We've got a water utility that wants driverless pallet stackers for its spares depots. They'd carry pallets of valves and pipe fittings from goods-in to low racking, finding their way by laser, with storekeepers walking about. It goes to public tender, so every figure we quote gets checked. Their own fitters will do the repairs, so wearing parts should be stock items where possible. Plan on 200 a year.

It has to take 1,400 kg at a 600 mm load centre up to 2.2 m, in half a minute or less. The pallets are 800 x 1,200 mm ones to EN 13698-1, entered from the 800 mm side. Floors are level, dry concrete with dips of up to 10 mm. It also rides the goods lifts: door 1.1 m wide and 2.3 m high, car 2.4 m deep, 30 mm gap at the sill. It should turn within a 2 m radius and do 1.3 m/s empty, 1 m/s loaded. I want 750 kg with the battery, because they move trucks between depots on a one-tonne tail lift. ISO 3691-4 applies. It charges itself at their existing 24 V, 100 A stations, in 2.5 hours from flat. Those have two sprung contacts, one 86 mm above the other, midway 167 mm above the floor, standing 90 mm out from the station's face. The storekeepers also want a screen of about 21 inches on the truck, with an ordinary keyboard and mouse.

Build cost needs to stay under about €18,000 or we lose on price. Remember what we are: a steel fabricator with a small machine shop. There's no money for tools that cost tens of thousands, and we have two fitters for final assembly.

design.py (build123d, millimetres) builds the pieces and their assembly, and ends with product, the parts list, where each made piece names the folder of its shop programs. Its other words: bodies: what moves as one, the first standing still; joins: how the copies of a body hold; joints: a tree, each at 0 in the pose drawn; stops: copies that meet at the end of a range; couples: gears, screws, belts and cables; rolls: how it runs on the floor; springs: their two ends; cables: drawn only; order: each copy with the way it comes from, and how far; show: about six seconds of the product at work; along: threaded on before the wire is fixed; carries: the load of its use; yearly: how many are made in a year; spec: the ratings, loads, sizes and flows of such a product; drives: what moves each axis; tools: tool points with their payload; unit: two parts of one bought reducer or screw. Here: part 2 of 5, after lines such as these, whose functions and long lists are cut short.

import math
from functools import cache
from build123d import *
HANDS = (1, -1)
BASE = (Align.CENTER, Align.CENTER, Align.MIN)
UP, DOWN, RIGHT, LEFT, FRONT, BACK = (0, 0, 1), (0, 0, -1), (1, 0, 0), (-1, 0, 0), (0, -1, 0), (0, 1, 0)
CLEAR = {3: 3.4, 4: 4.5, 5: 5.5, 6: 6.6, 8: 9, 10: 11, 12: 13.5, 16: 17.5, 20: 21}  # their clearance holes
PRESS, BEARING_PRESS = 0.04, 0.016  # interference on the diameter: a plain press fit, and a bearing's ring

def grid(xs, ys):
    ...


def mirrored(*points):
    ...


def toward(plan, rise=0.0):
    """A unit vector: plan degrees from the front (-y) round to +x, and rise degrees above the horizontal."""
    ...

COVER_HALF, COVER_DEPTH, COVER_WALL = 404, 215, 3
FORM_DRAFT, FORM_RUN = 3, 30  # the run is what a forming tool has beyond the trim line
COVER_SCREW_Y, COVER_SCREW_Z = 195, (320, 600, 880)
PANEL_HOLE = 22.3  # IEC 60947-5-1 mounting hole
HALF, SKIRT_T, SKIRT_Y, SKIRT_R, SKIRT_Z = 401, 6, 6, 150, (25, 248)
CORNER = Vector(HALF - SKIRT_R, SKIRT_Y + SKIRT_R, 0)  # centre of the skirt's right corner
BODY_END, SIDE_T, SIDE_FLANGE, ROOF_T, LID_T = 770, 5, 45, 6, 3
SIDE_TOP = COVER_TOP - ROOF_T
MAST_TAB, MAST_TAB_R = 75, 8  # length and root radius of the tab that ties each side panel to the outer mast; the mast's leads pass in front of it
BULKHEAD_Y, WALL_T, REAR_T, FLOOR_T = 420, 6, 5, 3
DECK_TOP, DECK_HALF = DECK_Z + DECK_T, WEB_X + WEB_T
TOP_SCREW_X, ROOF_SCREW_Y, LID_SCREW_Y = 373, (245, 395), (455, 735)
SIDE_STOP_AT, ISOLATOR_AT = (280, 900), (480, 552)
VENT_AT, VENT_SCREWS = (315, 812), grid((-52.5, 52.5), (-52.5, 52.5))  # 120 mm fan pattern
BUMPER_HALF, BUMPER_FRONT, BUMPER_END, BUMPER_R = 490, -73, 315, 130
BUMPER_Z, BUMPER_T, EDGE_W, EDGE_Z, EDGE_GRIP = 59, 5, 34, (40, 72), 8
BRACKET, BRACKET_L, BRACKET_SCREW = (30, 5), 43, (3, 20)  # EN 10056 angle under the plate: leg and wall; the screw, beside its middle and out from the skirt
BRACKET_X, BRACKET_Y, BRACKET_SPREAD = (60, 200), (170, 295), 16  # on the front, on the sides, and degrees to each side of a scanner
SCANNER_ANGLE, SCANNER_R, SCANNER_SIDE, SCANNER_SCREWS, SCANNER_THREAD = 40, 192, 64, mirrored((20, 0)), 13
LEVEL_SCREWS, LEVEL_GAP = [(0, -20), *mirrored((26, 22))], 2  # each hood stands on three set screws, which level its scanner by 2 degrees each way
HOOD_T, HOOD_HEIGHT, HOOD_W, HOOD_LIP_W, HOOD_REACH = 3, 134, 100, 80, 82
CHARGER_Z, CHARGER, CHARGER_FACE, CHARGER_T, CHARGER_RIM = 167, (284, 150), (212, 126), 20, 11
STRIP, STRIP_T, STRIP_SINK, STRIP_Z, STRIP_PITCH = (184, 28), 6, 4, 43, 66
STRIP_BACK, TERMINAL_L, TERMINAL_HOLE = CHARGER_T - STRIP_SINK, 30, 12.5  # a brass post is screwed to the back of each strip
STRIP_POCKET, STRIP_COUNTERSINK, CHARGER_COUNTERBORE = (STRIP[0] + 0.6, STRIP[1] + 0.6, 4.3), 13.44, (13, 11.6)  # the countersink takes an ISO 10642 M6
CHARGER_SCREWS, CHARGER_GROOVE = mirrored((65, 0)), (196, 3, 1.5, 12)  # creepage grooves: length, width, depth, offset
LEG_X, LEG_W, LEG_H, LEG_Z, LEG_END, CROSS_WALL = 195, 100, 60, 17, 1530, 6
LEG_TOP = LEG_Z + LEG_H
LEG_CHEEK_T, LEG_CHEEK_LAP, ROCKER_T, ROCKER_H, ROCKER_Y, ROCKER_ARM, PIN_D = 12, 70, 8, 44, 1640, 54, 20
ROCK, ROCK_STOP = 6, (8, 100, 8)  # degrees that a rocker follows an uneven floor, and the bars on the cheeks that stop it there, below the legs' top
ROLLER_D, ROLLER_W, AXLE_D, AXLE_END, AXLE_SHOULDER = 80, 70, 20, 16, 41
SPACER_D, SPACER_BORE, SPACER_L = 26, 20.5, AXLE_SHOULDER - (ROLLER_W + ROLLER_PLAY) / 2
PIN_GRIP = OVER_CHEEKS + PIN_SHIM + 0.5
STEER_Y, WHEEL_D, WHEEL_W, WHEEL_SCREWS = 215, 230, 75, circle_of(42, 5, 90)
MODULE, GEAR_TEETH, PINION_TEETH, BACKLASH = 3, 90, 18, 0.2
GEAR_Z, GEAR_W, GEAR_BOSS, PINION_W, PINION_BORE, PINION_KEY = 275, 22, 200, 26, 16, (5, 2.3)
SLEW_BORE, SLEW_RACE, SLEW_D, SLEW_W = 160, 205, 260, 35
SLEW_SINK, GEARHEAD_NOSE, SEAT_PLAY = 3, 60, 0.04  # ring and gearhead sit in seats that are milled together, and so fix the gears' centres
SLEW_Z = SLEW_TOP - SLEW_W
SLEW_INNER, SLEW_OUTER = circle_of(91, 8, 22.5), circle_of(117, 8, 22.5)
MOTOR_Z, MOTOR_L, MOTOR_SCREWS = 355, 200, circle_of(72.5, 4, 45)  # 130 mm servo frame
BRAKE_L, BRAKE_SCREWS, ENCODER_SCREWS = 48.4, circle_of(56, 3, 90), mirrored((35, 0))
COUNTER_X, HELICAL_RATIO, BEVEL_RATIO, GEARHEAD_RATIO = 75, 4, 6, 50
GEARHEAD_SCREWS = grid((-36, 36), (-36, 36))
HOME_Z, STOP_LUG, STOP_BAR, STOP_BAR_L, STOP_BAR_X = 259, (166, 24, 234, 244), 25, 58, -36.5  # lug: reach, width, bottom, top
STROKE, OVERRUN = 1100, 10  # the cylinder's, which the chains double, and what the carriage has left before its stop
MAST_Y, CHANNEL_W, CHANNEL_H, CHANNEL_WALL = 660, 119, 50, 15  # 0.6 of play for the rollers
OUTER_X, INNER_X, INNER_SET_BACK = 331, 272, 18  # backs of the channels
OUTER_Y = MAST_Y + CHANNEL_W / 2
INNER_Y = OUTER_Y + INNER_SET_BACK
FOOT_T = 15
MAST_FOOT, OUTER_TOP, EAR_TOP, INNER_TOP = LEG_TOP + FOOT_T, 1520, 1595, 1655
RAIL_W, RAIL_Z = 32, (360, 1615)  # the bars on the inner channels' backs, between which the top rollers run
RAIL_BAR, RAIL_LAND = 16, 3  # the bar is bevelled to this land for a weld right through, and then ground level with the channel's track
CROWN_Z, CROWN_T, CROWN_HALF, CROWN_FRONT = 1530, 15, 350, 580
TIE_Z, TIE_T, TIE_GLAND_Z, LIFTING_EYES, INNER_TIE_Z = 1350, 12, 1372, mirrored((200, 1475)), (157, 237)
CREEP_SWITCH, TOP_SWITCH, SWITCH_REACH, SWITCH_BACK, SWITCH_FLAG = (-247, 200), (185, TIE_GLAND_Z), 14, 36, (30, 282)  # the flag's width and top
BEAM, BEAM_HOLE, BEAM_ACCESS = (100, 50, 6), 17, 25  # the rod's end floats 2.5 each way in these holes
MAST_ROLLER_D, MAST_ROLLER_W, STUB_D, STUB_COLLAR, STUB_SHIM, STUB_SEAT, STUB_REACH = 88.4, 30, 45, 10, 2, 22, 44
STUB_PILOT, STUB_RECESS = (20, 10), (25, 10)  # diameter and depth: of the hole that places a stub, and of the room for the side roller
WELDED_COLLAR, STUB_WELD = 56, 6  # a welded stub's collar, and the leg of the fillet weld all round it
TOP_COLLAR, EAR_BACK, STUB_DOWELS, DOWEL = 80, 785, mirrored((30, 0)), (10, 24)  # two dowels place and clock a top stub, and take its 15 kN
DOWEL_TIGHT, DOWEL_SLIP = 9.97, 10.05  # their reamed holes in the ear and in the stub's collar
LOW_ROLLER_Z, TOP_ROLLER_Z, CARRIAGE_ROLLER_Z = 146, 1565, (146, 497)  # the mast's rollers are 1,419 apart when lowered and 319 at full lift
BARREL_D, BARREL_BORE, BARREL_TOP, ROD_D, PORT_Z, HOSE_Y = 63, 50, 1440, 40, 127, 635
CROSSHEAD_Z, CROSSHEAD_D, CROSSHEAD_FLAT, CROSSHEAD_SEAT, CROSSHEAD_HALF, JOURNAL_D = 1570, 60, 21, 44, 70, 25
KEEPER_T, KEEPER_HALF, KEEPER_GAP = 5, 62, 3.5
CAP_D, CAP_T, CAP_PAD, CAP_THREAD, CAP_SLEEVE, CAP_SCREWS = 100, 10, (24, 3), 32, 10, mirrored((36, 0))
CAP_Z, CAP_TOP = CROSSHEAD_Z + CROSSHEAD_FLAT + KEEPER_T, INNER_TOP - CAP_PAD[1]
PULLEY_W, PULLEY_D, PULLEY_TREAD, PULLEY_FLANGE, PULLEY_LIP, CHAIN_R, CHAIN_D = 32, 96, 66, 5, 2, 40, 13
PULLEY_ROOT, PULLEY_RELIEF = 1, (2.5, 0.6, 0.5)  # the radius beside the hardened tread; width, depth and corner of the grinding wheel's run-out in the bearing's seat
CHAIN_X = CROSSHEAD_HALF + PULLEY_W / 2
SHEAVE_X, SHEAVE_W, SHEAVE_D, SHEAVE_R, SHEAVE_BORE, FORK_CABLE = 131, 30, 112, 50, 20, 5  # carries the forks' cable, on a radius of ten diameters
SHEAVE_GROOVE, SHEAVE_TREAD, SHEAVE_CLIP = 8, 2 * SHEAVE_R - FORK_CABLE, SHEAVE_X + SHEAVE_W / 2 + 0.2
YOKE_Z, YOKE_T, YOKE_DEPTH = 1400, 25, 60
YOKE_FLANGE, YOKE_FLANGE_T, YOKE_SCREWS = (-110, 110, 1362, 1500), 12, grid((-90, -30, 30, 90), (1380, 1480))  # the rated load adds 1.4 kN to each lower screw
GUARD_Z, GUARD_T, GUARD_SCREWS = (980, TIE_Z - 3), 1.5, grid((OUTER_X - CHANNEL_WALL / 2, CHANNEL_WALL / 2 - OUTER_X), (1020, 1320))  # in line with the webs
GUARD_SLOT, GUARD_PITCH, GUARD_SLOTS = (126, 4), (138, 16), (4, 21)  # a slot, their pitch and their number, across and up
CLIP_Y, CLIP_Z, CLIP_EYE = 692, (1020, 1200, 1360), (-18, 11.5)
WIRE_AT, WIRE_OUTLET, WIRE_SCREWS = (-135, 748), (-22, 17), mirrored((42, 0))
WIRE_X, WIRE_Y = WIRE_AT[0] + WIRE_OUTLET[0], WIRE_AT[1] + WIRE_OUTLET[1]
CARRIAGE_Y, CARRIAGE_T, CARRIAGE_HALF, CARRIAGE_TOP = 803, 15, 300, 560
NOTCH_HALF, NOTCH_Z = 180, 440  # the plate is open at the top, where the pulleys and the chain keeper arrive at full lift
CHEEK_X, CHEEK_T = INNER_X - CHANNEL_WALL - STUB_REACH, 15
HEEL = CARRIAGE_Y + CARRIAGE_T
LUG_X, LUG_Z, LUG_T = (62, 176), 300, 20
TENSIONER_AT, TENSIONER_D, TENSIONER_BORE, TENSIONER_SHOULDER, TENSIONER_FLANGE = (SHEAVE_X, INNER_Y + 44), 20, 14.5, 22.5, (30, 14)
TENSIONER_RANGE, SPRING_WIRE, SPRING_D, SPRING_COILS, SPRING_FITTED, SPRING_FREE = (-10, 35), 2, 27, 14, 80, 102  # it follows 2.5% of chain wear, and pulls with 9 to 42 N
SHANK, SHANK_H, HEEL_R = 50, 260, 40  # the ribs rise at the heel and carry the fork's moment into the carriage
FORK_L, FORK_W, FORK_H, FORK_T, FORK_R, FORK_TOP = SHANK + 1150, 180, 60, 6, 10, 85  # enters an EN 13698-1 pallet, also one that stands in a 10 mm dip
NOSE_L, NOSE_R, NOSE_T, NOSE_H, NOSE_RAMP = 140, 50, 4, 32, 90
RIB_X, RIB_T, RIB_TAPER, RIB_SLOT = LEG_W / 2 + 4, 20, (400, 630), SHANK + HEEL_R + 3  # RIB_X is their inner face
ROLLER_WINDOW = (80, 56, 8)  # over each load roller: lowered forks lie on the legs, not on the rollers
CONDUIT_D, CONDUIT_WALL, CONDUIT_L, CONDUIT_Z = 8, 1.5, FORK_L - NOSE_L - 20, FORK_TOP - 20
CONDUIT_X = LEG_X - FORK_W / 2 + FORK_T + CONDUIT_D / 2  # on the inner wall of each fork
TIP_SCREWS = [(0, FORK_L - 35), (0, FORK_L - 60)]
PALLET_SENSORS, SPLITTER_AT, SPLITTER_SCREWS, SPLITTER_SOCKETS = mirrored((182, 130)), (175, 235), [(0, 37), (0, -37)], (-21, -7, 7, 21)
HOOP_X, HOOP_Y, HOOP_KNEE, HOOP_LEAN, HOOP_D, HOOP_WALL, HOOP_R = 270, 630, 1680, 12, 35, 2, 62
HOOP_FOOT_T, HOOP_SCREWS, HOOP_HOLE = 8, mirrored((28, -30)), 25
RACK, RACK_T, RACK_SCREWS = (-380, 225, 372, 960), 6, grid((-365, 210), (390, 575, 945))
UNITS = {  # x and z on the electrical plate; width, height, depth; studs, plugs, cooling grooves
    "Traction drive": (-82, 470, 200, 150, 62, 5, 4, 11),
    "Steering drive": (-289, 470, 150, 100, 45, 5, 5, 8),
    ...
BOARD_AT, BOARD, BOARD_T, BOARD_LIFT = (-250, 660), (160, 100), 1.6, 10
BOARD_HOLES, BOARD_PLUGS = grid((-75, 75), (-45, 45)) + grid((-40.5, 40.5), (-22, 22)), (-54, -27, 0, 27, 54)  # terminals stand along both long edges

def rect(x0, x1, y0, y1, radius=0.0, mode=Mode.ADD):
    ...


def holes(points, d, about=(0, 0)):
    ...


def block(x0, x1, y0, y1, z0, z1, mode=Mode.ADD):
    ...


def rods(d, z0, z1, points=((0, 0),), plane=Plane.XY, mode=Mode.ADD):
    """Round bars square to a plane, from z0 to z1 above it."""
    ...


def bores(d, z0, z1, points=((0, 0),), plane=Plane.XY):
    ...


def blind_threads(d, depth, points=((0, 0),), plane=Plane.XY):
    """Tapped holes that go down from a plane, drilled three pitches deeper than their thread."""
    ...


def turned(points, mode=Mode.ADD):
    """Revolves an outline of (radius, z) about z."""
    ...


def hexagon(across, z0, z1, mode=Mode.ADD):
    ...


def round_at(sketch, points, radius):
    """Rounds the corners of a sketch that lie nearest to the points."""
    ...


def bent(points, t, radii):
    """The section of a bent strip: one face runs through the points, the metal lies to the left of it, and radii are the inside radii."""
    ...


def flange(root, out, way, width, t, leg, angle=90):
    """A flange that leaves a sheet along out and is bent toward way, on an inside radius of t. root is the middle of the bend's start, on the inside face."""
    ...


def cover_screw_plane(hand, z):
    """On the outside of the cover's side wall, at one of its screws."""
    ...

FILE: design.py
def side_panel(hand):
    """With a flange for roof and lid, whose end is welded to the outer mast, and three tabs that follow the draft of the cover."""
    inner, top, lip = HALF - SIDE_T, SIDE_TOP - 2 * SIDE_T, hand * (HALF - SIDE_FLANGE)
    with BuildPart() as panel:
        with BuildSketch(Plane.YZ.offset(hand * (HALF - SIDE_T / 2))):
            rect(COVER_DEPTH + 2, BODY_END, SKIRT_Z[1], top)
            for z in COVER_SCREW_Z:
                rect(COVER_DEPTH, COVER_DEPTH + 2, z - 20, z + 20)
            holes([SIDE_STOP_AT, ISOLATOR_AT] if hand > 0 else [SIDE_STOP_AT], PANEL_HOLE)
            holes(VENT_SCREWS, CLEAR[4], VENT_AT)
            with Locations(VENT_AT), GridLocations(0, 14, 1, 7):
                SlotOverall(84, 7, mode=Mode.SUBTRACT)
        extrude(amount=SIDE_T / 2, both=True)
        flange((hand * inner, (COVER_DEPTH + 2 + BODY_END) / 2, top), UP, (-hand, 0, 0), BODY_END - COVER_DEPTH - 2, SIDE_T, SIDE_FLANGE - 2 * SIDE_T)
        with BuildSketch(Plane.XY.offset(SIDE_TOP)) as mast_tab:
            rect(lip, hand * TOP_SCREW_X, MAST_Y, BODY_END)
            rect(hand * OUTER_X, lip, BODY_END - MAST_TAB, BODY_END)
            round_at(mast_tab, [(lip, BODY_END - MAST_TAB)], MAST_TAB_R)
        extrude(amount=-SIDE_T)
        bores(5, top, SIDE_TOP, grid([hand * TOP_SCREW_X], ROOF_SCREW_Y + LID_SCREW_Y))
        for z in COVER_SCREW_Z:
            flange((hand * inner, COVER_DEPTH, z), FRONT, (-hand, 0, 0), 40, SIDE_T, 32, FORM_DRAFT)
            bores(5, -12, 0, plane=cover_screw_plane(hand, z))
    return panel.part


def make_right_panel():
    return side_panel(1)


def make_left_panel():
    return side_panel(-1)


def box_tube(w, h, wall, length):
    """Along y from the origin; w is its width and h its height."""
    with BuildPart() as tube:
        with BuildSketch(Plane.XZ):
            RectangleRounded(w, h, 2 * wall)
            RectangleRounded(w - 2 * wall, h - 2 * wall, wall, mode=Mode.SUBTRACT)
        extrude(amount=-length)
    return tube.part


def make_leg():
    with BuildPart() as leg:
        block(-LEG_W / 2, LEG_W / 2, 0, LEG_END - BULKHEAD_Y, -LEG_H / 2, LEG_H / 2)
    return leg.part


def make_mast_knee():
    """An end of the legs' bar: it takes an outer channel's moment into the leg."""
    with BuildPart() as knee:
        Box(OUTER_X - LEG_X - LEG_W / 2, LEG_W, LEG_H)
    return knee.part


def make_cross_tube():
    return box_tube(LEG_W, LEG_H, CROSS_WALL, 2 * LEG_X - LEG_W)  # under the cylinder


def make_leg_cheek():
    with BuildPart() as cheek:
        with BuildSketch(Plane.YZ):
            rect(LEG_END - LEG_CHEEK_LAP - ROCKER_Y, ROCKER_ARM + 36, LEG_Z + 2 - ROLLER_D / 2, LEG_TOP - 2 - ROLLER_D / 2, 18)
            Circle(ROCKER_H / 2)
            holes([(0, 0)], PIN_D)
        extrude(amount=LEG_CHEEK_T / 2, both=True)
    return cheek.part


def make_rocker_stop():
    with BuildPart() as stop:
        Box(*ROCK_STOP, align=BASE)
    return stop.part


def make_rocker_plate():
    with BuildPart() as plate:
        with BuildSketch(Plane.YZ):
            SlotCenterToCenter(2 * ROCKER_ARM, ROCKER_H)
            holes([(0, 0)], PIN_D)
            holes(mirrored((ROCKER_ARM, 0)), AXLE_END)
        extrude(amount=ROCKER_T / 2, both=True)
    return plate.part


def make_roller_axle():
    """Carries two 6204 bearings; its ends are pressed into the rocker plates."""
    r, end, tip = AXLE_D / 2, (AXLE_END + PRESS) / 2, AXLE_SHOULDER + ROCKER_T
    half = [(r, AXLE_SHOULDER - 0.5), (r - 0.5, AXLE_SHOULDER), (end, AXLE_SHOULDER), (end, tip - 0.8), (end - 0.8, tip), (0, tip)]
    with BuildPart() as axle:
        turned([*[(x, -z) for x, z in half[::-1]], *half])
    return axle.part


def make_roller_spacer():
    with BuildPart() as spacer:  # bears on the bearing's inner ring only
        rods(SPACER_D, 0, SPACER_L)
        bores(SPACER_BORE, 0, SPACER_L)
    return spacer.part


def circlip_groove(d, z):
    """The DIN 471 groove in a shaft, from z outward."""
    groove, thick = CIRCLIPS[d][:2]
    low, high = sorted((z, z + math.copysign(thick + 0.1, z)))
    turned([(groove / 2, low), (d / 2 + 1, low), (d / 2 + 1, high), (groove / 2, high)], Mode.SUBTRACT)


def make_rocker_pin():
    r, tip = PIN_D / 2 - 0.04, PIN_GRIP + 4.5
    with BuildPart() as pin:
        turned([(0, -4), (13.5, -4), (14, -3.5), (14, 0), (r, 0), (r, tip - 0.8), (r - 0.8, tip), (0, tip)])
        circlip_groove(PIN_D, PIN_GRIP)
    return pin.part


def scanner_plane(hand):
    """On the bumper plate under a scanner; its -y looks out from the corner."""
    way = toward(hand * SCANNER_ANGLE)
    return Plane(Vector(hand * CORNER.X, CORNER.Y, BUMPER_Z + BUMPER_T) + way * SCANNER_R, x_dir=Vector(UP).cross(way), z_dir=UP)


def bumper_outline(inset):
    """The bumper's U, filled, and moved in from its outside."""
    with BuildSketch() as outline:
        rect(inset - BUMPER_HALF, BUMPER_HALF - inset, BUMPER_FRONT + inset, BUMPER_END)
        round_at(outline, mirrored((BUMPER_HALF, BUMPER_FRONT)), BUMPER_R - inset)
    return outline.sketch


def bracket_planes():
    """On the skirt under the bumper plate, at the root of each bracket; y looks outward and z down."""
    roots = [(Vector(hand * x, SKIRT_Y), toward(0)) for x in BRACKET_X for hand in HANDS]
    roots += [(Vector(hand * HALF, y), toward(hand * 90)) for y in BRACKET_Y for hand in HANDS]
    roots += [(Vector(hand * CORNER.X, CORNER.Y) + way * SKIRT_R, way) for side, hand in grid(HANDS, HANDS) for way in [toward(hand * (SCANNER_ANGLE + side * BRACKET_SPREAD))]]
    return [Plane(root + Vector(0, 0, BUMPER_Z), x_dir=Vector(UP).cross(way), z_dir=DOWN) for root, way in roots]


def make_bumper_bracket():
    """An angle, welded end on to the skirt. The plate lies on its flat leg, and bears a person's weight anywhere."""
    leg, wall = BRACKET
    with BuildPart() as bracket:
        with BuildSketch(Plane.XZ):
            rect(-leg / 2, leg / 2, 0, leg)
            rect(wall - leg / 2, leg / 2, wall, leg, mode=Mode.SUBTRACT)
        extrude(amount=-BRACKET_L)
        bores(CLEAR[6], 0, wall, [BRACKET_SCREW])
    return bracket.part


def make_bumper_plate():
    with BuildPart() as plate:
        with BuildSketch(Plane.XY.offset(BUMPER_Z)):
            add(bumper_outline(EDGE_W - EDGE_GRIP))
            rect(-HALF - 1, HALF + 1, SKIRT_Y - 1, BODY_END, SKIRT_R + 1, Mode.SUBTRACT)
        extrude(amount=BUMPER_T)
        for bracket in bracket_planes():
            bores(6, -BUMPER_T, 0, [BRACKET_SCREW], bracket)
        for hand in HANDS:
            bores(CLEAR[5], -BUMPER_T, 0, SCANNER_SCREWS, scanner_plane(hand))
            bores(5, -BUMPER_T, 0, LEVEL_SCREWS, scanner_plane(hand))
    return plate.part


def make_scanner_hood():
    """A C of sheet: the scanner stands on its foot, under its roof."""
    back = SCANNER_SIDE / 2 + HOOD_T
    with BuildPart() as hood:
        section = bent([(-26, 0), (back + HOOD_T, 0), (back + HOOD_T, HOOD_HEIGHT), (back - HOOD_REACH, HOOD_HEIGHT), (back - HOOD_REACH, HOOD_HEIGHT - 18)], HOOD_T, [HOOD_T] * 3)
        extrude(Plane.YZ * section, HOOD_W / 2, both=True)
        for hand in HANDS:
            block(hand * 32, hand * HOOD_W, -30, back - 12, 0, HOOD_T, Mode.SUBTRACT)
        lip, root = back - HOOD_REACH + 4 * HOOD_T, back - 3 * HOOD_T
        with BuildSketch(Plane.XY.offset(HOOD_HEIGHT + HOOD_T)):  # the roof narrows toward its lip
            Polygon((HOOD_W / 2, root), (HOOD_LIP_W / 2, lip), (HOOD_LIP_W / 2, -HOOD_REACH), (HOOD_W / 2, -HOOD_REACH), align=None)
            mirror(about=Plane.YZ)
        extrude(amount=-30, mode=Mode.SUBTRACT)
        bores(CLEAR[5], 0, HOOD_T, SCANNER_SCREWS)
    return hood.part


def make_charging_block():
    length, width, depth, offset = CHARGER_GROOVE
    with BuildPart() as insulator:
        Box(*CHARGER, CHARGER_RIM, align=BASE)
        with BuildSketch(Plane.XY.offset(CHARGER_RIM)):
            Rectangle(*CHARGER)
        with BuildSketch(Plane.XY.offset(CHARGER_T)):
            Rectangle(*CHARGER_FACE)
        loft(ruled=True)
        with BuildSketch(Plane.XY.offset(CHARGER_T)), GridLocations(0, 2 * STRIP_Z, 1, 2):
            RectangleRounded(*STRIP_POCKET)
        extrude(amount=-STRIP_SINK, mode=Mode.SUBTRACT)
        with BuildSketch(Plane.XY.offset(CHARGER_T)), GridLocations(0, 2 * offset, 1, 2):
            SlotOverall(length, width)
        extrude(amount=-depth, mode=Mode.SUBTRACT)
        bores(6, 0, CHARGER_T, grid((-STRIP_PITCH, STRIP_PITCH), (-STRIP_Z, STRIP_Z)))
        bores(TERMINAL_HOLE, 0, CHARGER_T, [(0, STRIP_Z), (0, -STRIP_Z)])
        bores(CLEAR[6], 0, CHARGER_T, CHARGER_SCREWS)
        bores(CHARGER_COUNTERBORE[0], CHARGER_T - CHARGER_COUNTERBORE[1], CHARGER_T, CHARGER_SCREWS)
    return insulator.part


def make_charging_strip():
    with BuildPart() as strip:
        with BuildSketch():
            RectangleRounded(*STRIP, 4)
        extrude(amount=STRIP_T)
        with Locations((0, 0, STRIP_T)), GridLocations(STRIP_PITCH, 0, 3, 1):
            CounterSinkHole(CLEAR[6] / 2, STRIP_COUNTERSINK / 2, counter_sink_angle=90)
    return strip.part


# Steering gears


def gear_outline(teeth):
    """Involute teeth of 20 degrees, with one tooth on +x."""
    pitch = MODULE * teeth / 2
    base, root, tip = pitch * math.cos(math.radians(20)), pitch - 1.25 * MODULE, pitch + MODULE
    involute = lambda r: math.sqrt((r / base) ** 2 - 1) - math.acos(base / r)
    half = lambda r: (math.pi * MODULE - BACKLASH) / (4 * pitch) + involute(pitch) - involute(max(r, base))
    polar = lambda r, a: (r * math.cos(a), r * math.sin(a))
    radii = [max(base, root) + (tip - max(base, root)) * k / 4 for k in range(5)]
    edges, step = [], 2 * math.pi / teeth
    for a in (k * step for k in range(teeth)):
        for side in HANDS:
            edges.append(Edge.make_spline([Vector(*polar(r, a + side * half(r))) for r in radii]))
            if root < base:
                edges.append(Edge.make_line(polar(root, a + side * half(root)), polar(base, a + side * half(base))))
        edges.append(Edge.make_three_point_arc(polar(tip, a - half(tip)), polar(tip, a), polar(tip, a + half(tip))))
        edges.append(Edge.make_three_point_arc(polar(root, a + half(root)), polar(root, a + step / 2), polar(root, a + step - half(root))))
    return Face(Wire.combine(edges)[0])


def make_ring_gear():
    top = SLEW_Z - GEAR_Z
    with BuildPart() as gear:
        extrude(gear_outline(GEAR_TEETH), GEAR_W, dir=UP)
        rods(GEAR_BOSS, GEAR_W, top)  # touches the slewing ring's inner ring only
        r = SLEW_BORE / 2
        turned([(0, 0), (r + 1, 0), (r, 1), (r, top), (0, top)], Mode.SUBTRACT)
        bores(CLEAR[8], 0, top, SLEW_INNER)
    return gear.part


def make_pinion():
    r = PINION_BORE / 2
    with BuildPart() as pinion:
        extrude(gear_outline(PINION_TEETH), PINION_W, dir=UP)
        turned([(0, 0), (r, 0), (r, PINION_W - 0.5), (r + 0.5, PINION_W), (0, PINION_W)], Mode.SUBTRACT)
        block(0, r + PINION_KEY[1], -PINION_KEY[0] / 2, PINION_KEY[0] / 2, 0, PINION_W, Mode.SUBTRACT)  # DIN 6885 keyway
    return pinion.part


def make_pinion_washer():
    with BuildPart() as washer:
        with BuildSketch():
            Circle(12)
            holes([(0, 0)], CLEAR[5])
        extrude(amount=3)
    return washer.part


# Mast


def channel(length):
    """Stands on the origin with its back on y = 0, open toward +y."""
    with BuildPart() as rail:
        with BuildSketch():
            rect(-CHANNEL_W / 2, CHANNEL_W / 2, 0, CHANNEL_H)
            rect(CHANNEL_WALL - CHANNEL_W / 2, CHANNEL_W / 2 - CHANNEL_WALL, CHANNEL_WALL, CHANNEL_H, mode=Mode.SUBTRACT)
        extrude(amount=length)
    return rail.part


def outer_channel(hand):
    with BuildPart() as rail:
        add(channel(OUTER_TOP - MAST_FOOT))
        for x, z in GUARD_SCREWS:
            if x > 0:
                blind_threads(6, 11, plane=Plane((-hand * CHANNEL_W / 2, OUTER_X - x, z - MAST_FOOT), z_dir=(-hand, 0, 0)))
        if hand > 0:
            bores(6, -CHANNEL_WALL, 0, [(CLIP_Y - OUTER_Y, z - MAST_FOOT) for z in CLIP_Z], Plane.XZ)
    return rail.part


def make_right_channel():
    return outer_channel(1)


def make_left_channel():
    return outer_channel(-1)


def make_mast_ear():
    """Stands on an outer channel's web, and carries a top roller on its inner side."""
    with BuildPart() as ear:
        with BuildSketch(Plane.YZ) as outline:
            rect(MAST_Y, EAR_BACK, OUTER_TOP, EAR_TOP)
            round_at(outline, grid((MAST_Y, EAR_BACK), [EAR_TOP]), 20)
            holes([(INNER_Y, TOP_ROLLER_Z)], CLEAR[20])
            holes(STUB_DOWELS, DOWEL_TIGHT, (INNER_Y, TOP_ROLLER_Z))
        extrude(amount=CHANNEL_WALL / 2, both=True)
    return ear.part


def make_inner_channel():
    """With a stub's hole at each end, so that the left one is the right one turned over."""
    length, end = INNER_TOP - MAST_FOOT, LOW_ROLLER_Z - MAST_FOOT
    with BuildPart() as rail:
        add(channel(length))
        bores(STUB_PILOT[0], -CHANNEL_WALL, 0, grid([-INNER_SET_BACK], (end, length - end)), Plane.XZ)
    return rail.part


def make_inner_rail():
    """Its root is on x = 0, and its track on top. The weld fills both bevels, and is ground flush with the track."""
    track, back, land = CHANNEL_WALL / 2, RAIL_BAR / 2, RAIL_LAND / 2
    with BuildPart() as rail:
        with BuildSketch(Plane.XZ):
            Polygon((0, -land), (back - land, -back), (RAIL_W, -back), (RAIL_W, track), (track - land, track), (0, land), align=None)
        extrude(amount=(RAIL_Z[1] - RAIL_Z[0]) / 2, both=True)
    return rail.part


def make_mast_foot():
    with BuildPart() as foot:
        with BuildSketch():
            rect(-OUTER_X - 14, OUTER_X + 14, MAST_Y, MAST_Y + CHANNEL_W)
            holes([(0, INNER_Y)], 31)
            holes(BARREL_SCREWS, 10, (0, INNER_Y))
            holes(WIRE_SCREWS, 6, WIRE_AT)
        extrude(amount=FOOT_T)
    return foot.part


def make_mast_crown():
    """Ties the tops of the outer channels, and carries the hoop."""
    with BuildPart() as crown:
        with BuildSketch():
            rect(-CROWN_HALF, CROWN_HALF, CROWN_FRONT, MAST_Y + CHANNEL_W, 10)
            rect(-OUTER_X, OUTER_X, MAST_Y, MAST_Y + CHANNEL_W, mode=Mode.SUBTRACT)
            for foot in mirrored((HOOP_X, HOOP_Y)):
                holes([foot], HOOP_HOLE)
                holes(HOOP_SCREWS, 10, foot)
        extrude(amount=CROWN_T)
    return crown.part


def make_mast_tie():
    with BuildPart() as tie:
        with BuildSketch(Plane.XZ):
            rect(-OUTER_X + 12, OUTER_X - 12, TIE_Z, CROWN_Z)
            holes(YOKE_SCREWS, CLEAR[12])
            holes([(SHEAVE_X, TIE_GLAND_Z)], 16)  # M16 x 1.5
            holes([TOP_SWITCH], 18.5)
            holes(LIFTING_EYES, 50)
        extrude(amount=TIE_T)
    return tie.part


def make_mast_yoke():
    """Steadies the cylinder and holds the fixed ends of the chains and of the forks' cable."""
    front, back = MAST_Y + YOKE_FLANGE_T, MAST_Y + YOKE_DEPTH
    with BuildPart() as yoke:
        with BuildSketch() as outline:
            rect(-160, 160, front, back)
            rect(-55, 55, front, INNER_Y + 50)
            round_at(outline, mirrored((55, INNER_Y + 50)), 40)
            round_at(outline, mirrored((55, back), (160, back)), 10)
            holes([(0, INNER_Y)], BARREL_D + 2)
            holes(mirrored((CHAIN_X, INNER_Y - CHAIN_R)), CLEAR[16])
            holes([(SHEAVE_X, INNER_Y - SHEAVE_R)], 16)  # M16 x 1.5
        extrude(amount=YOKE_T)
    return yoke.part


def make_yoke_flange():
    """The yoke is welded to it, above and below. Two rows of screws clamp it to the mast's tie, bare steel on bare steel."""
    with BuildPart() as plate:
        with BuildSketch(Plane.XZ):
            rect(*YOKE_FLANGE, 10)
            holes(YOKE_SCREWS, 12)
        extrude(amount=-YOKE_FLANGE_T)
    return plate.part


def make_mast_guard():
    with BuildPart() as guard:
        with BuildSketch(Plane.XZ):
            rect(-OUTER_X, OUTER_X, *GUARD_Z, 5)
            holes(GUARD_SCREWS, CLEAR[6])
            with Locations((0, sum(GUARD_Z) / 2)), GridLocations(*GUARD_PITCH, *GUARD_SLOTS):
                Rectangle(*GUARD_SLOT, mode=Mode.SUBTRACT)  # too narrow for a fingertip, ISO 13857
        extrude(amount=GUARD_T)
    return guard.part


def make_inner_tie():
    """Its flag comes in front of the top switch just before the end of the stroke."""
    width, top = SWITCH_FLAG
    with BuildPart() as tie:
        with BuildSketch(Plane.XZ):
            rect(CHANNEL_H - INNER_X, INNER_X - CHANNEL_H, *INNER_TIE_Z)
            rect(TOP_SWITCH[0] - width / 2, TOP_SWITCH[0] + width / 2, INNER_TIE_Z[0], top)
        extrude(amount=-CHANNEL_WALL)
    return tie.part


def make_top_beam():
    with BuildPart() as beam:
        add(box_tube(*BEAM, 2 * INNER_X))
        screws = [(0, INNER_X + x) for x, _ in CAP_SCREWS]
        bores(BEAM_HOLE, -BEAM[1], 0, screws)
        bores(BEAM_ACCESS, 0, BEAM[1], screws)  # sleeves and washers go in here
    return beam.part


def stub_seat(collar):
    """The outline of a roller's seat, from the rim of its collar to the floor of the recess in its end."""
    r, tip, (recess, depth) = (STUB_D + BEARING_PRESS) / 2, STUB_COLLAR + STUB_SHIM + STUB_SEAT, STUB_RECESS
    return [(collar / 2, 0), (collar / 2, STUB_COLLAR), (r, STUB_COLLAR), (r, tip - 1), (r - 1, tip), (recess / 2, tip), (recess / 2, tip - depth), (0, tip - depth)]


def make_roller_stub():
    """Its pilot places it in a drilled hole; a fillet weld all round its collar carries the roller's load."""
    r, depth = STUB_PILOT[0] / 2 - 0.05, STUB_PILOT[1]
    with BuildPart() as stub:
        turned([(0, -depth), (r - 1, -depth), (r, 1 - depth), (r, 0), *stub_seat(WELDED_COLLAR)])
    return stub.part


def make_top_stub():
    """Dowelled and screwed to the bare face of an ear once the inner mast is in. Its roller is pressed on with the side roller's axle in line with the dowels."""
    with BuildPart() as stub:
        turned([(0, 0), *stub_seat(TOP_COLLAR)])
        bores(20, 0, STUB_REACH)
        bores(DOWEL_SLIP, 0, STUB_COLLAR, STUB_DOWELS)
    return stub.part


def make_crosshead():
    """Along z: a journal for a pulley's bearing at each end, and one more for the cable sheave. The rod goes through along y."""
    body, j, s = CROSSHEAD_D / 2, JOURNAL_D / 2, SHEAVE_BORE / 2 - 0.05
    clip, neck, tip = CROSSHEAD_HALF + PULLEY_W, SHEAVE_X - SHEAVE_W / 2 - 0.2, SHEAVE_X + SHEAVE_W / 2 + 5
    shoulder = [(body, CROSSHEAD_HALF - 4), (body - 1, CROSSHEAD_HALF - 3), (16, CROSSHEAD_HALF - 3), (16, CROSSHEAD_HALF + PULLEY_LIP), (j, CROSSHEAD_HALF + PULLEY_LIP)]
    with BuildPart() as crosshead:
        turned([(0, -clip - 6), (j - 1, -clip - 6), (j, -clip - 5), *[(r, -z) for r, z in shoulder[::-1]], *shoulder, (j, neck - 0.5), (j - 0.5, neck), (s, neck), (s, tip - 0.8), (s - 0.8, tip), (0, tip)])
        for hand in HANDS:
            circlip_groove(JOURNAL_D, hand * clip)
            block(-body, body, hand * CROSSHEAD_FLAT, hand * body, -CROSSHEAD_SEAT / 2, CROSSHEAD_SEAT / 2, Mode.SUBTRACT)
        circlip_groove(SHEAVE_BORE, SHEAVE_CLIP)
        bores(CLEAR[20], -body, body, plane=Plane.XZ)
    return crosshead.part


def make_chain_pulley(stock=0):
    """Its tread is induction hardened for the leaf chain. The bearing's seat keeps a stock until then, and is ground to size."""
    half, rim, seat = PULLEY_W / 2, PULLEY_D / 2, (BEARINGS[5005][2] - BEARING_PRESS) / 2
    lip, wall, (width, depth, corner) = PULLEY_LIP - half, seat - stock, PULLEY_RELIEF
    side = [(rim - 0.5, half), (rim, half - 0.5), (rim, half - PULLEY_FLANGE), (PULLEY_TREAD / 2, half - PULLEY_FLANGE)]
    bore = [(seat + 0.5, half), (wall, half - 0.5 - stock), (wall, lip + width), (seat + depth, lip + width), (seat + depth, lip), (20.5, lip), (20.5, -half)]  # the bearing is pressed in against a lip
    with BuildPart() as pulley:
        turned([*bore, *[(r, -z) for r, z in side], *side[::-1]])
        circles = lambda r: pulley.edges().filter_by(GeomType.CIRCLE).filter_by(lambda edge: math.isclose(edge.radius, r))
        fillet(circles(PULLEY_TREAD / 2), PULLEY_ROOT)
        fillet(circles(seat + depth), corner)
    return pulley.part


def make_chain_keeper():
    """Lies in the crosshead's upper flat and passes close to the rims, so that a slack chain or cable stays on its wheel."""
    reach = lambda d: round(math.sqrt((d / 2 + KEEPER_GAP) ** 2 - CROSSHEAD_FLAT ** 2))
    left, right = -CROSSHEAD_HALF - PULLEY_W - 2, SHEAVE_X + SHEAVE_W / 2 + 2
    with BuildPart() as keeper:
        with BuildSketch():
            rect(left - 10, right + 10, -KEEPER_HALF, KEEPER_HALF, 8)
            for hand, end in zip(HANDS, (right, left)):
                rect(hand * (CROSSHEAD_SEAT / 2 - 0.3), end, -reach(CROSSHEAD_D), reach(CROSSHEAD_D), mode=Mode.SUBTRACT)
                rect(hand * (CROSSHEAD_HALF - 2), end, -reach(PULLEY_D), reach(PULLEY_D), 3, Mode.SUBTRACT)
            rect(right - SHEAVE_W - 4, right, -reach(SHEAVE_D), reach(SHEAVE_D), 3, Mode.SUBTRACT)
            holes([(0, 0)], CLEAR[20])
        extrude(amount=KEEPER_T)
    return keeper.part


def make_cable_sheave():
    half, rim, r = SHEAVE_W / 2, SHEAVE_D / 2, SHEAVE_BORE / 2 + 0.05
    side = [(r, half), (rim - 1, half), (rim, half - 1), (rim, SHEAVE_GROOVE / 2), (SHEAVE_TREAD / 2, SHEAVE_GROOVE / 2)]
    with BuildPart() as sheave:
        turned([*[(x, -z) for x, z in side], *side[::-1]])
    return sheave.part

def make_rod_cap():
    """The nut that clamps keeper and crosshead on the rod. The top beam only rests on its pad, so that the rod takes no side load."""
    top, r, (pad, lift) = CAP_TOP - CAP_Z, ROD_D / 2, CAP_PAD
    with BuildPart() as cap:
        turned([(0, 0), (r - 1, 0), (r, 1), (r, top - CAP_T), (CAP_D / 2 - 1, top - CAP_T), (CAP_D / 2, top - CAP_T + 1), (CAP_D / 2, top), (pad / 2, top), (pad / 2, top + lift - 1), (pad / 2 - 1, top + lift), (0, top + lift)])
        blind_threads(20, CAP_THREAD, plane=Plane((0, 0, 0), z_dir=DOWN))
        bores(8, top - CAP_T, top, CAP_SCREWS)
    return cap.part


# Carriage and forks


def make_carriage_plate():
    with BuildPart() as plate:
        with BuildSketch(Plane.XZ) as outline:
            rect(-CARRIAGE_HALF, CARRIAGE_HALF, FORK_TOP - FORK_H, CARRIAGE_TOP, 12)
            for hand in HANDS:
                rect(hand * (LEG_X - RIB_X), hand * (LEG_X + RIB_X), 0, LEG_TOP + 4, 4, Mode.SUBTRACT)
            rect(-NOTCH_HALF, NOTCH_HALF, NOTCH_Z, 2 * CARRIAGE_TOP, 25, Mode.SUBTRACT)
            round_at(outline, mirrored((NOTCH_HALF, CARRIAGE_TOP)), 12)
            rect(-95, 95, 130, 260, 25, Mode.SUBTRACT)
            holes(PALLET_SENSORS, 18)  # M18 x 1
            holes(SPLITTER_SCREWS, 4, SPLITTER_AT)
            holes(mirrored((CONDUIT_X, CONDUIT_Z)), 6)
        extrude(amount=-CARRIAGE_T)
    return plate.part


def make_carriage_cheek():
    """Rests on the mast's foot when lowered, and meets the top beam if it overruns."""
    front, top = INNER_Y - WELDED_COLLAR / 2 - STUB_WELD - 2, INNER_TOP - STROKE - OVERRUN
    with BuildPart() as cheek:
        with BuildSketch(Plane.YZ) as outline:
            rect(front, CARRIAGE_Y, MAST_FOOT, top)
            round_at(outline, [(front, MAST_FOOT), (front, top)], 15)
            holes(grid([INNER_Y], CARRIAGE_ROLLER_Z), STUB_PILOT[0])
        extrude(amount=CHEEK_T / 2, both=True)
    return cheek.part


def make_anchor_lug():
    """The right one guides the cable's tensioner; the left one, turned over, takes the end of the height encoder's wire."""
    with BuildPart() as lug:
        with BuildSketch() as outline:
            rect(*LUG_X, INNER_Y + 15, CARRIAGE_Y)
            round_at(outline, grid(LUG_X, [INNER_Y]), 12)
            holes([(CHAIN_X, INNER_Y + CHAIN_R)], CLEAR[16])
            holes([TENSIONER_AT], TENSIONER_D + 0.5)
            holes([(-WIRE_X, WIRE_Y)], 5)
        extrude(amount=LUG_T / 2, both=True)
    return lug.part


def make_tensioner():
    """Slides in the lug and grips the forks' cable in a gland. Its origin is the spring's seat; shoulder and circlip end its travel."""
    r, shoulder, (flange_d, flange_t) = TENSIONER_D / 2, SPRING_FITTED - TENSIONER_RANGE[1], TENSIONER_FLANGE
    clip = SPRING_FITTED + LUG_T - TENSIONER_RANGE[0]
    with BuildPart() as tube:
        turned([(0, -flange_t), (flange_d / 2, -flange_t), (flange_d / 2, 0), (TENSIONER_SHOULDER / 2, 0), (TENSIONER_SHOULDER / 2, shoulder), (r, shoulder), (r, clip + 5), (r - 1, clip + 6), (0, clip + 6)])
        circlip_groove(TENSIONER_D, clip)
        bores(TENSIONER_BORE, -flange_t, clip + 6)
        bores(16, -flange_t, 11 - flange_t)  # M16 x 1.5
    return tube.part


def make_tension_spring():
    with BuildPart() as spring:
        rods(SPRING_D, 0, SPRING_FITTED)
        bores(SPRING_D - 2 * SPRING_WIRE, 0, SPRING_FITTED)
    return spring.part


def nose_corners(set_back=0):
    """The nose tapers from the blade's full width, so that a pallet's block slides off it."""
    root, tip = Vector(FORK_W / 2, FORK_L - NOSE_L), Vector(NOSE_R + 4, FORK_L)
    root += (tip - root).normalized() * set_back
    return [(root.X, root.Y), (tip.X, tip.Y), (-tip.X, tip.Y), (-root.X, root.Y)]


def make_fork():
    """A pressed channel that lies over a leg. Its origin is the top of its heel."""
    half = FORK_W / 2
    with BuildPart() as fork:
        extrude(Plane.XZ * bent([(half, -FORK_H), (half, 0), (-half, 0), (-half, -FORK_H)], FORK_T, [FORK_R] * 2), FORK_L - NOSE_L, dir=BACK)
        for hand in HANDS:
            block(hand * RIB_X, hand * (RIB_X + RIB_T), 0, RIB_SLOT, -FORK_T, 0, Mode.SUBTRACT)
        with BuildSketch(), Locations((0, ROCKER_Y - HEEL)), GridLocations(0, 2 * ROCKER_ARM, 1, 2):
            RectangleRounded(*ROLLER_WINDOW)
        extrude(amount=-FORK_T, mode=Mode.SUBTRACT)
    return fork.part


def make_nose_plate():
    with BuildPart() as plate:
        with BuildSketch() as outline:
            Polygon(*nose_corners(), align=None)
            round_at(outline, nose_corners()[1:3], NOSE_R)
            holes(TIP_SCREWS, 4)
        extrude(amount=-FORK_T)
    return plate.part


def make_fork_nose():
    """The wall under the nose plate; its lower edge runs down to the channel's full depth."""
    corners, depth = nose_corners(1.1), FORK_H - FORK_T
    with BuildPart() as nose:
        extrude(bent(corners, NOSE_T, [NOSE_R - NOSE_T] * 2), depth, dir=DOWN)
        block(-FORK_W, FORK_W, corners[0][1] + NOSE_RAMP, FORK_L, -depth, -NOSE_H, Mode.SUBTRACT)
        for root, tip in (corners[:2], corners[:1:-1]):
            along = (Vector(*tip) - Vector(*root)).normalized()
            with BuildSketch(Plane((*root, 0), x_dir=along, z_dir=along.cross(Vector(UP)))) as ramp:
                Polygon((0, -depth), (NOSE_RAMP, -NOSE_H), (NOSE_RAMP + 10, -NOSE_H), (NOSE_RAMP + 10, -depth), align=None)
            extrude(ramp.sketch, 3 * NOSE_T, both=True, mode=Mode.SUBTRACT)
        bores(15, -FORK_L - 1, 10 - FORK_L, [(0, -14)], Plane.XZ)  # the tip sensor looks out here
    return nose.part


def make_fork_rib():
    """Runs under the channel's top, and rises through its slot with a round heel."""
    full, end = RIB_TAPER
    blade = [(0, -FORK_H), (full, -FORK_H), (end, -FORK_T - 10), (end, -FORK_T), (RIB_SLOT, -FORK_T), (RIB_SLOT, 0)]
    with BuildPart() as rib:
        with BuildSketch(Plane.YZ) as outline:
            Polygon(*blade, (SHANK, 0), (SHANK, SHANK_H - 70), (15, SHANK_H), (0, SHANK_H), align=None)
            round_at(outline, [(SHANK, 0)], HEEL_R)
            round_at(outline, [(SHANK, SHANK_H - 70), (15, SHANK_H)], 10)
        extrude(amount=RIB_T / 2, both=True)
    return rib.part


def make_fork_conduit():
    """Keeps the tip sensor's lead off the leg and the rollers."""
    with BuildPart() as conduit:
        rods(CONDUIT_D, 0, CONDUIT_L)
        bores(CONDUIT_D - 2 * CONDUIT_WALL, 0, CONDUIT_L)
    return conduit.part


# Electrical plate and the maker's own board


def unit_holes(name):
    """A unit's screw holes, in its two ears."""
    width, height = UNITS[name][2:4]
    return grid((-width / 2 - 7, width / 2 + 7), (12 - height / 2, height / 2 - 12) if height > 98 else (0,))


def make_electrical_plate():
    with BuildPart() as plate:
        with BuildSketch(Plane.XZ):
            rect(*RACK, 8)
            holes(RACK_SCREWS, CLEAR[6])
            holes(BOARD_HOLES, 3, BOARD_AT)
            for name, (x, z, *_) in UNITS.items():
                holes(unit_holes(name), 4, (x, z))
        extrude(amount=RACK_T)
    return plate.part


def make_interface_board():
    with BuildPart() as board:
        with BuildSketch():
            RectangleRounded(*BOARD, 2)
            holes(BOARD_HOLES, 3.2)
        extrude(amount=BOARD_T)
    return board.part


# Standard parts. A screw's origin is the middle of the face that bears on the work; its shank points to -z.

CAP_HEADS = {3: (5.5, 2.5), 4: (7, 3), 5: (8.5, 4), 6: (10, 5), 8: (13, 6), 10: (16, 8), 12: (18, 10), 20: (30, 17)}  # ISO 4762: head, key
BUTTON_HEADS = {4: (7.6, 2.2, 2.5), 5: (9.5, 2.75, 3), 6: (10.5, 3.3, 4), 8: (14, 4.4, 5)}  # ISO 7380: head, height, key
LOCK_NUTS = {4: (7, 3.2, 5), 5: (8, 4.7, 6.2)}  # ISO 10511: across flats, hexagon, height
CIRCLIPS = {20: (19, 1.2, 4), 25: (23.9, 1.2, 4.4)}  # DIN 471: groove, thickness, lug
BEARINGS = {6204: (20, 28.6, 47, 14), 5005: (25, 34.5, 47, 30)}  # bore, inner ring, outside, width


def shank(d, length):
    tip = min(0.6, 0.12 * d)
    return [(0, -length), (d / 2 - tip, -length), (d / 2, tip - length)]


@cache
def make_cap_screw(d, length):
    head, key = CAP_HEADS[d]
    with BuildPart() as screw:
        turned([*shank(d, length), (d / 2, 0), (head / 2, 0), (head / 2, 0.9 * d), (head / 2 - 0.1 * d, d), (0, d)])
        hexagon(key, 0.45 * d, d, Mode.SUBTRACT)
    return screw.part


@cache
def make_button_screw(d, length):
    head, height, key = BUTTON_HEADS[d]
    with BuildPart() as screw:
        turned([*shank(d, length), (d / 2, 0), (head / 2, 0), (head / 2, 0.15 * height), (0.45 * head, 0.4 * height), (0.35 * head, 0.75 * height), (0.23 * head, height), (0, height)])
        hexagon(key, 0.4 * height, height, Mode.SUBTRACT)
    return screw.part


def make_countersunk_screw(length):
    with BuildPart() as screw:  # ISO 10642 M6
        turned([*shank(6, length), (3, -3.72), (6.72, 0), (0, 0)])
        hexagon(4, -2.6, 0, Mode.SUBTRACT)
    return screw.part


def make_set_screw(length):
    with BuildPart() as screw:  # ISO 4026 M5
        turned([*shank(5, length), (2.5, 0), (0, 0)])
        hexagon(2.5, -3.1, 0, Mode.SUBTRACT)
    return screw.part


def make_dowel():
    d, length = DOWEL
    with BuildPart() as dowel:  # ISO 8735; the thread in its outer end is for pulling it
        rods(d, -length, 0)
        chamfer(dowel.edges().filter_by(GeomType.CIRCLE), 0.6)
        bores(6, -10, 0)
    return dowel.part


@cache
def make_nut(d, across, height):
    with BuildPart() as nut:
        hexagon(across, 0, height)
        bores(d, 0, height)
    return nut.part


@cache
def make_lock_nut(d):
    across, steel, height = LOCK_NUTS[d]
    with BuildPart() as nut:
        hexagon(across, 0, steel)
        turned([(0, steel), (0.47 * across, steel), (0.47 * across, height - 0.5), (0.4 * across, height), (0, height)])
        bores(d, 0, height)
    return nut.part


@cache
def make_ring(bore, outside, width):
    with BuildPart() as ring:
        rods(outside, 0, width)
        bores(bore, 0, width)
    return ring.part


def make_inner_ring(number):
    bore, land, _, width = BEARINGS[number]
    return make_ring(bore, land, width)


def make_outer_ring(number):
    _, land, outside, width = BEARINGS[number]
    return make_ring(land + 0.5, outside, width)


@cache
def make_circlip(d):
    groove, thick, lug = CIRCLIPS[d]
    with BuildPart() as ring:
        with BuildSketch():
            with Locations((0, 0.13 * lug)):
                Circle(groove / 2 + 0.52 * lug)
            rect(-1.45 * lug, 1.45 * lug, -d, 0)
            Circle(groove / 2 + lug, mode=Mode.INTERSECT)
            holes([(0, 0)], groove)
            rect(-0.45 * lug, 0.45 * lug, -d, 0, mode=Mode.SUBTRACT)
            holes(mirrored((0.95 * lug, -math.sqrt((groove / 2 + lug / 2) ** 2 - (0.95 * lug) ** 2))), 2)
        extrude(amount=thick)
    return ring.part


def keyway(width, length, radius, z):
    """A round-ended slot along z in the +x side of a shaft, with its floor at the radius."""
    with BuildSketch(Plane.YZ.offset(radius)) as slot, Locations((0, z)):
        SlotOverall(length, width, rotation=90)
    extrude(slot.sketch, width, mode=Mode.SUBTRACT)


def make_key(width, length):
    with BuildPart() as key:  # DIN 6885 A
        with BuildSketch():
            SlotOverall(length, width)
        extrude(amount=width)
        chamfer(key.faces().sort_by(Axis.Z)[0].edges() + key.faces().sort_by(Axis.Z)[-1].edges(), 0.3)
    return key.part


def standoff_body(across, length):
    rods(1.18 * across, 0, length)
    chamfer(edges().filter_by(GeomType.CIRCLE), 0.08 * across)
    with BuildSketch() as flats:
        RegularPolygon(across / 2, 6, major_radius=False, rotation=30)
    extrude(flats.sketch, length, mode=Mode.INTERSECT)


def make_pillar(length):
    with BuildPart() as pillar:
        standoff_body(10, length)
        bores(6, 0, 14)
        bores(6, length - 14, length)
    return pillar.part


def make_board_standoff():
    with BuildPart() as standoff:
        standoff_body(5.5, BOARD_LIFT)
        bores(3, BOARD_LIFT - 6, BOARD_LIFT)
        turned([(0, -5), (1.2, -5), (1.5, -4.7), (1.5, -0.75), (1.175, -0.75), (1.175, 0), (0, 0)])
    return standoff.part


def make_grommet(hole, panel, rim):
    """The panel's outer face lies on z = 0."""
    r, bore = hole / 2, hole / 2 - rim
    with BuildPart() as grommet:
        turned([(bore, 2), (r + rim, 2), (r + rim, 0), (r, 0), (r, -panel), (r + rim / 2, -panel), (r, -panel - 2), (bore, -panel - 2)])
        fillet(grommet.edges().filter_by(GeomType.CIRCLE).group_by(SortBy.RADIUS)[-1], 0.8)
    return grommet.part


def make_gland():
    with BuildPart() as gland:
        hexagon(20, 0, 5)
        turned([(0, -8), (8, -8), (8, 5), (9.5, 5), (9.5, 15), (6, 20), (0, 20)])
        bores(9, -8, 20)
    return gland.part


def make_p_clip():
    with BuildPart() as clip:
        block(CLIP_EYE[0], 6, -6, 6, 0, 1.6)
        rods(22.5, -6, 6, [CLIP_EYE], Plane.XZ)
        bores(19, -6, 6, [CLIP_EYE], Plane.XZ)
        bores(6.4, 0, 1.6)
    return clip.part


def make_cable_lug():
    with BuildPart() as lug:
        rods(14, 0, 2)
        block(0, 16, -5, 5, 0, 2)
        rods(10, 14, 32, [(0, 5)], Plane.YZ)
        bores(6.4, 0, 2)
    return lug.part


# Drive unit, bought in parts. The gearbox keeps the truck's heights; its origin is on the floor under the wheel.

AXLE = Plane.YZ.shift_origin((0, 0, WHEEL_D / 2))
COUNTER = [(COUNTER_X, 0)]


def make_gearbox_housing():
    with BuildPart() as housing:
        with BuildSketch(Plane.XY.offset(234)):
            Circle(105)
            with Locations(*COUNTER):
                Circle(70)
        extrude(amount=GEAR_Z - 234)
        block(COUNTER_X, STOP_LUG[0], -STOP_LUG[1] / 2, STOP_LUG[1] / 2, *STOP_LUG[2:])
        rods(SLEW_BORE - 0.1, GEAR_Z, MOTOR_Z)
        block(42, 108, -60, 60, WHEEL_D / 2, 234)
        rods(176, 42, 108, plane=AXLE)
        rods(106, 15, 42, plane=AXLE)
        rods(92, 108, 118, plane=AXLE)  # bearing cap
        rods(16, 108, 114, [(0, -68), (0, 90)], AXLE)  # drain and filler plugs
        bores(45.1, 15, 105.1, plane=AXLE)
        bores(164, 47.9, 92, plane=AXLE)
        bores(30, 160, 245, COUNTER)
        bores(123, 239.9, 256.1, COUNTER)
        bores(32, 239.9, 290)
        bores(40.1, 289.9, 350.1)
        bores(30, 350, MOTOR_Z)
        bores(110.1, MOTOR_Z - 3.5, MOTOR_Z)  # the motor's pilot
        bores(8, GEAR_Z - 16, GEAR_Z, SLEW_INNER)
        bores(8, MOTOR_Z - 18, MOTOR_Z, MOTOR_SCREWS)
    return housing.part


def make_gearbox_input():
    with BuildPart() as shaft:
        turned([(0, 240), (14.8, 240), (14.8, 258), (12, 258), (12, 290), (20, 290), (20, 350), (11, 350), (11, 315), (0, 315)])
        block(0, 13.8, -3, 3, 315, 350, Mode.SUBTRACT)
    return shaft.part


def make_gearbox_countershaft():
    with BuildPart() as shaft:  # helical wheel above, bevel pinion below
        turned([(0, 168), (9, 168), (14, 196), (14.9, 196), (14.9, 240), (59.8, 240), (59.8, 256), (0, 256)])
    return shaft.part


def make_gearbox_output():
    with BuildPart() as shaft:  # wheel flange and crown wheel
        turned([(0, -10), (21.5, -10), (22.45, -9), (22.45, 0), (56, 0), (56, 14), (22.5, 14), (22.5, 48), (80, 48), (80, 60.4), (52, 65.4), (52, 60), (22.5, 60), (22.5, 105), (0, 105)])
        bores(10, 0, 14, WHEEL_SCREWS)
    return shaft.part


def make_wheel_rim():
    half = WHEEL_W / 2
    with BuildPart() as rim:
        turned([(22.5, -10), (78, -10), (84, -half), (95, -half), (95, half), (86, half), (80, 0), (22.5, 0)])
        bores(CLEAR[10], -10, 0, WHEEL_SCREWS)
    return rim.part


def make_wheel_tyre():
    with BuildPart() as tyre:
        rods(WHEEL_D, -WHEEL_W / 2, WHEEL_W / 2)
        fillet(tyre.edges().filter_by(GeomType.CIRCLE), 6)
        bores(190, -WHEEL_W, WHEEL_W)
    return tyre.part


def race(radius, middle):
    return [(radius, middle - 4), (radius + 4, middle), (radius, middle + 4)]


def make_slewing_inner():
    r = SLEW_RACE / 2 - 0.05
    with BuildPart() as ring:
        turned([(SLEW_BORE / 2, 0), (r, 0), *race(r, SLEW_W / 2), (r, SLEW_W - 1), (SLEW_BORE / 2, SLEW_W - 1)])
        bores(CLEAR[8], 0, SLEW_W, SLEW_INNER)
        bores(14.5, SLEW_W - 9, SLEW_W, SLEW_INNER)
    return ring.part


def make_slewing_outer():
    r = SLEW_RACE / 2 + 0.05
    with BuildPart() as ring:
        turned([(SLEW_D / 2, 1), (SLEW_D / 2, SLEW_W - 0.8), (SLEW_D / 2 - 0.8, SLEW_W), (r, SLEW_W), *race(r, SLEW_W / 2)[::-1], (r, 1)])
        bores(8, 1, SLEW_W, SLEW_OUTER)
    return ring.part


def make_traction_motor():
    with BuildPart() as motor:
        with BuildSketch():
            Rectangle(130, 130)
            Circle(84, mode=Mode.INTERSECT)
        extrude(amount=12)
        with BuildSketch():
            Rectangle(130, 130)
            with PolarLocations(92, 4, 45):
                Circle(28, mode=Mode.SUBTRACT)
            with GridLocations(130, 14, 2, 5):  # cooling grooves
                Rectangle(8, 6, mode=Mode.SUBTRACT)
        extrude(amount=MOTOR_L)
        rods(110, -3, 0)
        block(-34, 34, 65, 92, 125, 185)  # terminal box
        bores(CLEAR[8], 0, 12, MOTOR_SCREWS)
        bores(22.1, -3, 30)
        bores(71, 29.9, 170.1)
        bores(20.1, 170, MOTOR_L)
        bores(6, MOTOR_L - 14, MOTOR_L, BRAKE_SCREWS)
    return motor.part


def make_traction_rotor():
    with BuildPart() as rotor:
        turned([(0, -38), (10.5, -38), (11, -37.5), (11, 30), (35, 30), (35, 170), (10, 170), (10, MOTOR_L + 24), (5, MOTOR_L + 24), (5, MOTOR_L + 75), (0, MOTOR_L + 75)])
        keyway(6, 25, 7.5, -22)
        keyway(6, 14, 6.5, MOTOR_L + 11)
    return rotor.part


def make_brake_body():
    with BuildPart() as body:  # coil, armature plate and spacer sleeves
        rods(128, 16.2, BRAKE_L)
        rods(127, 9.2, 16.2)
        rods(10, 0, 10, BRAKE_SCREWS)
        block(-8, 8, -77, -60, 22, 38)  # the hand release, with which a dead truck can be pushed
        rods(8, 38, 120, [(0, -71)])
        rods(18, 100, 128, [(0, -71)])
        bores(35, 0, BRAKE_L)
        bores(6.4, 0, BRAKE_L, BRAKE_SCREWS)
        bores(4, BRAKE_L - 8, BRAKE_L, ENCODER_SCREWS)
    return body.part


def make_brake_disc():
    with BuildPart() as disc:
        turned([(10, 0.1), (50, 0.1), (50, 9.1), (17, 9.1), (17, 20), (10, 20)])
        block(0, 12.8, -3, 3, 0, 20, Mode.SUBTRACT)
    return disc.part


def make_encoder():
    with BuildPart() as encoder:
        turned([(5.1, 0), (41, 0), (41, 3), (29, 3), (29, 36), (26, 39), (0, 39), (0, 29), (5.1, 29)])
        bores(CLEAR[4], 0, 3, ENCODER_SCREWS)
    return encoder.part


def make_steering_gearhead():
    with BuildPart() as gearhead:
        with BuildSketch():
            RectangleRounded(88, 88, 6)
            holes(GEARHEAD_SCREWS, CLEAR[6])
        extrude(amount=10)
        turned([(0, -45), (GEARHEAD_NOSE / 2 - 1, -45), (GEARHEAD_NOSE / 2, -44), (GEARHEAD_NOSE / 2, 0), (0, 0)])
        rods(80, 10, 90)
        bores(25.1, -45, 15)
        bores(56.5, 14.9, 70.1)
        bores(14.1, 70, 90)
    return gearhead.part


def make_steering_output():
    low = GEAR_Z - 2 - DECK_TOP
    with BuildPart() as shaft:
        turned([(0, low + 1), (PINION_BORE / 2 - 0.5, low + 1), (PINION_BORE / 2, low + 1.5), (PINION_BORE / 2, low + PINION_W), (12.5, low + PINION_W), (12.5, 15), (28, 15), (28, 70), (0, 70)])
        keyway(5, 20, 5, low + PINION_W / 2)
        bores(5, low, low + 15)
    return shaft.part


def make_steering_motor():
    with BuildPart() as motor:
        block(-30, 30, -30, 30, 90, 195)
        chamfer(motor.edges().filter_by(Axis.Z), 6)
        rods(54, 195, 222)  # absolute encoder
        block(-12, 12, 30, 44, 165, 190)
        bores(14.1, 90, 105)
        bores(32.6, 104.9, 180.1)
    return motor.part


def make_steering_rotor():
    with BuildPart() as rotor:
        rods(14, 70.5, 105)
        rods(32, 105, 180)
    return rotor.part


def make_barrel_sensor(front, back):
    """An M18 inductive sensor along z, with its plug at the back."""
    with BuildPart() as sensor:
        rods(18, -front, back)
        rods(12, back, back + 12)
    return sensor.part
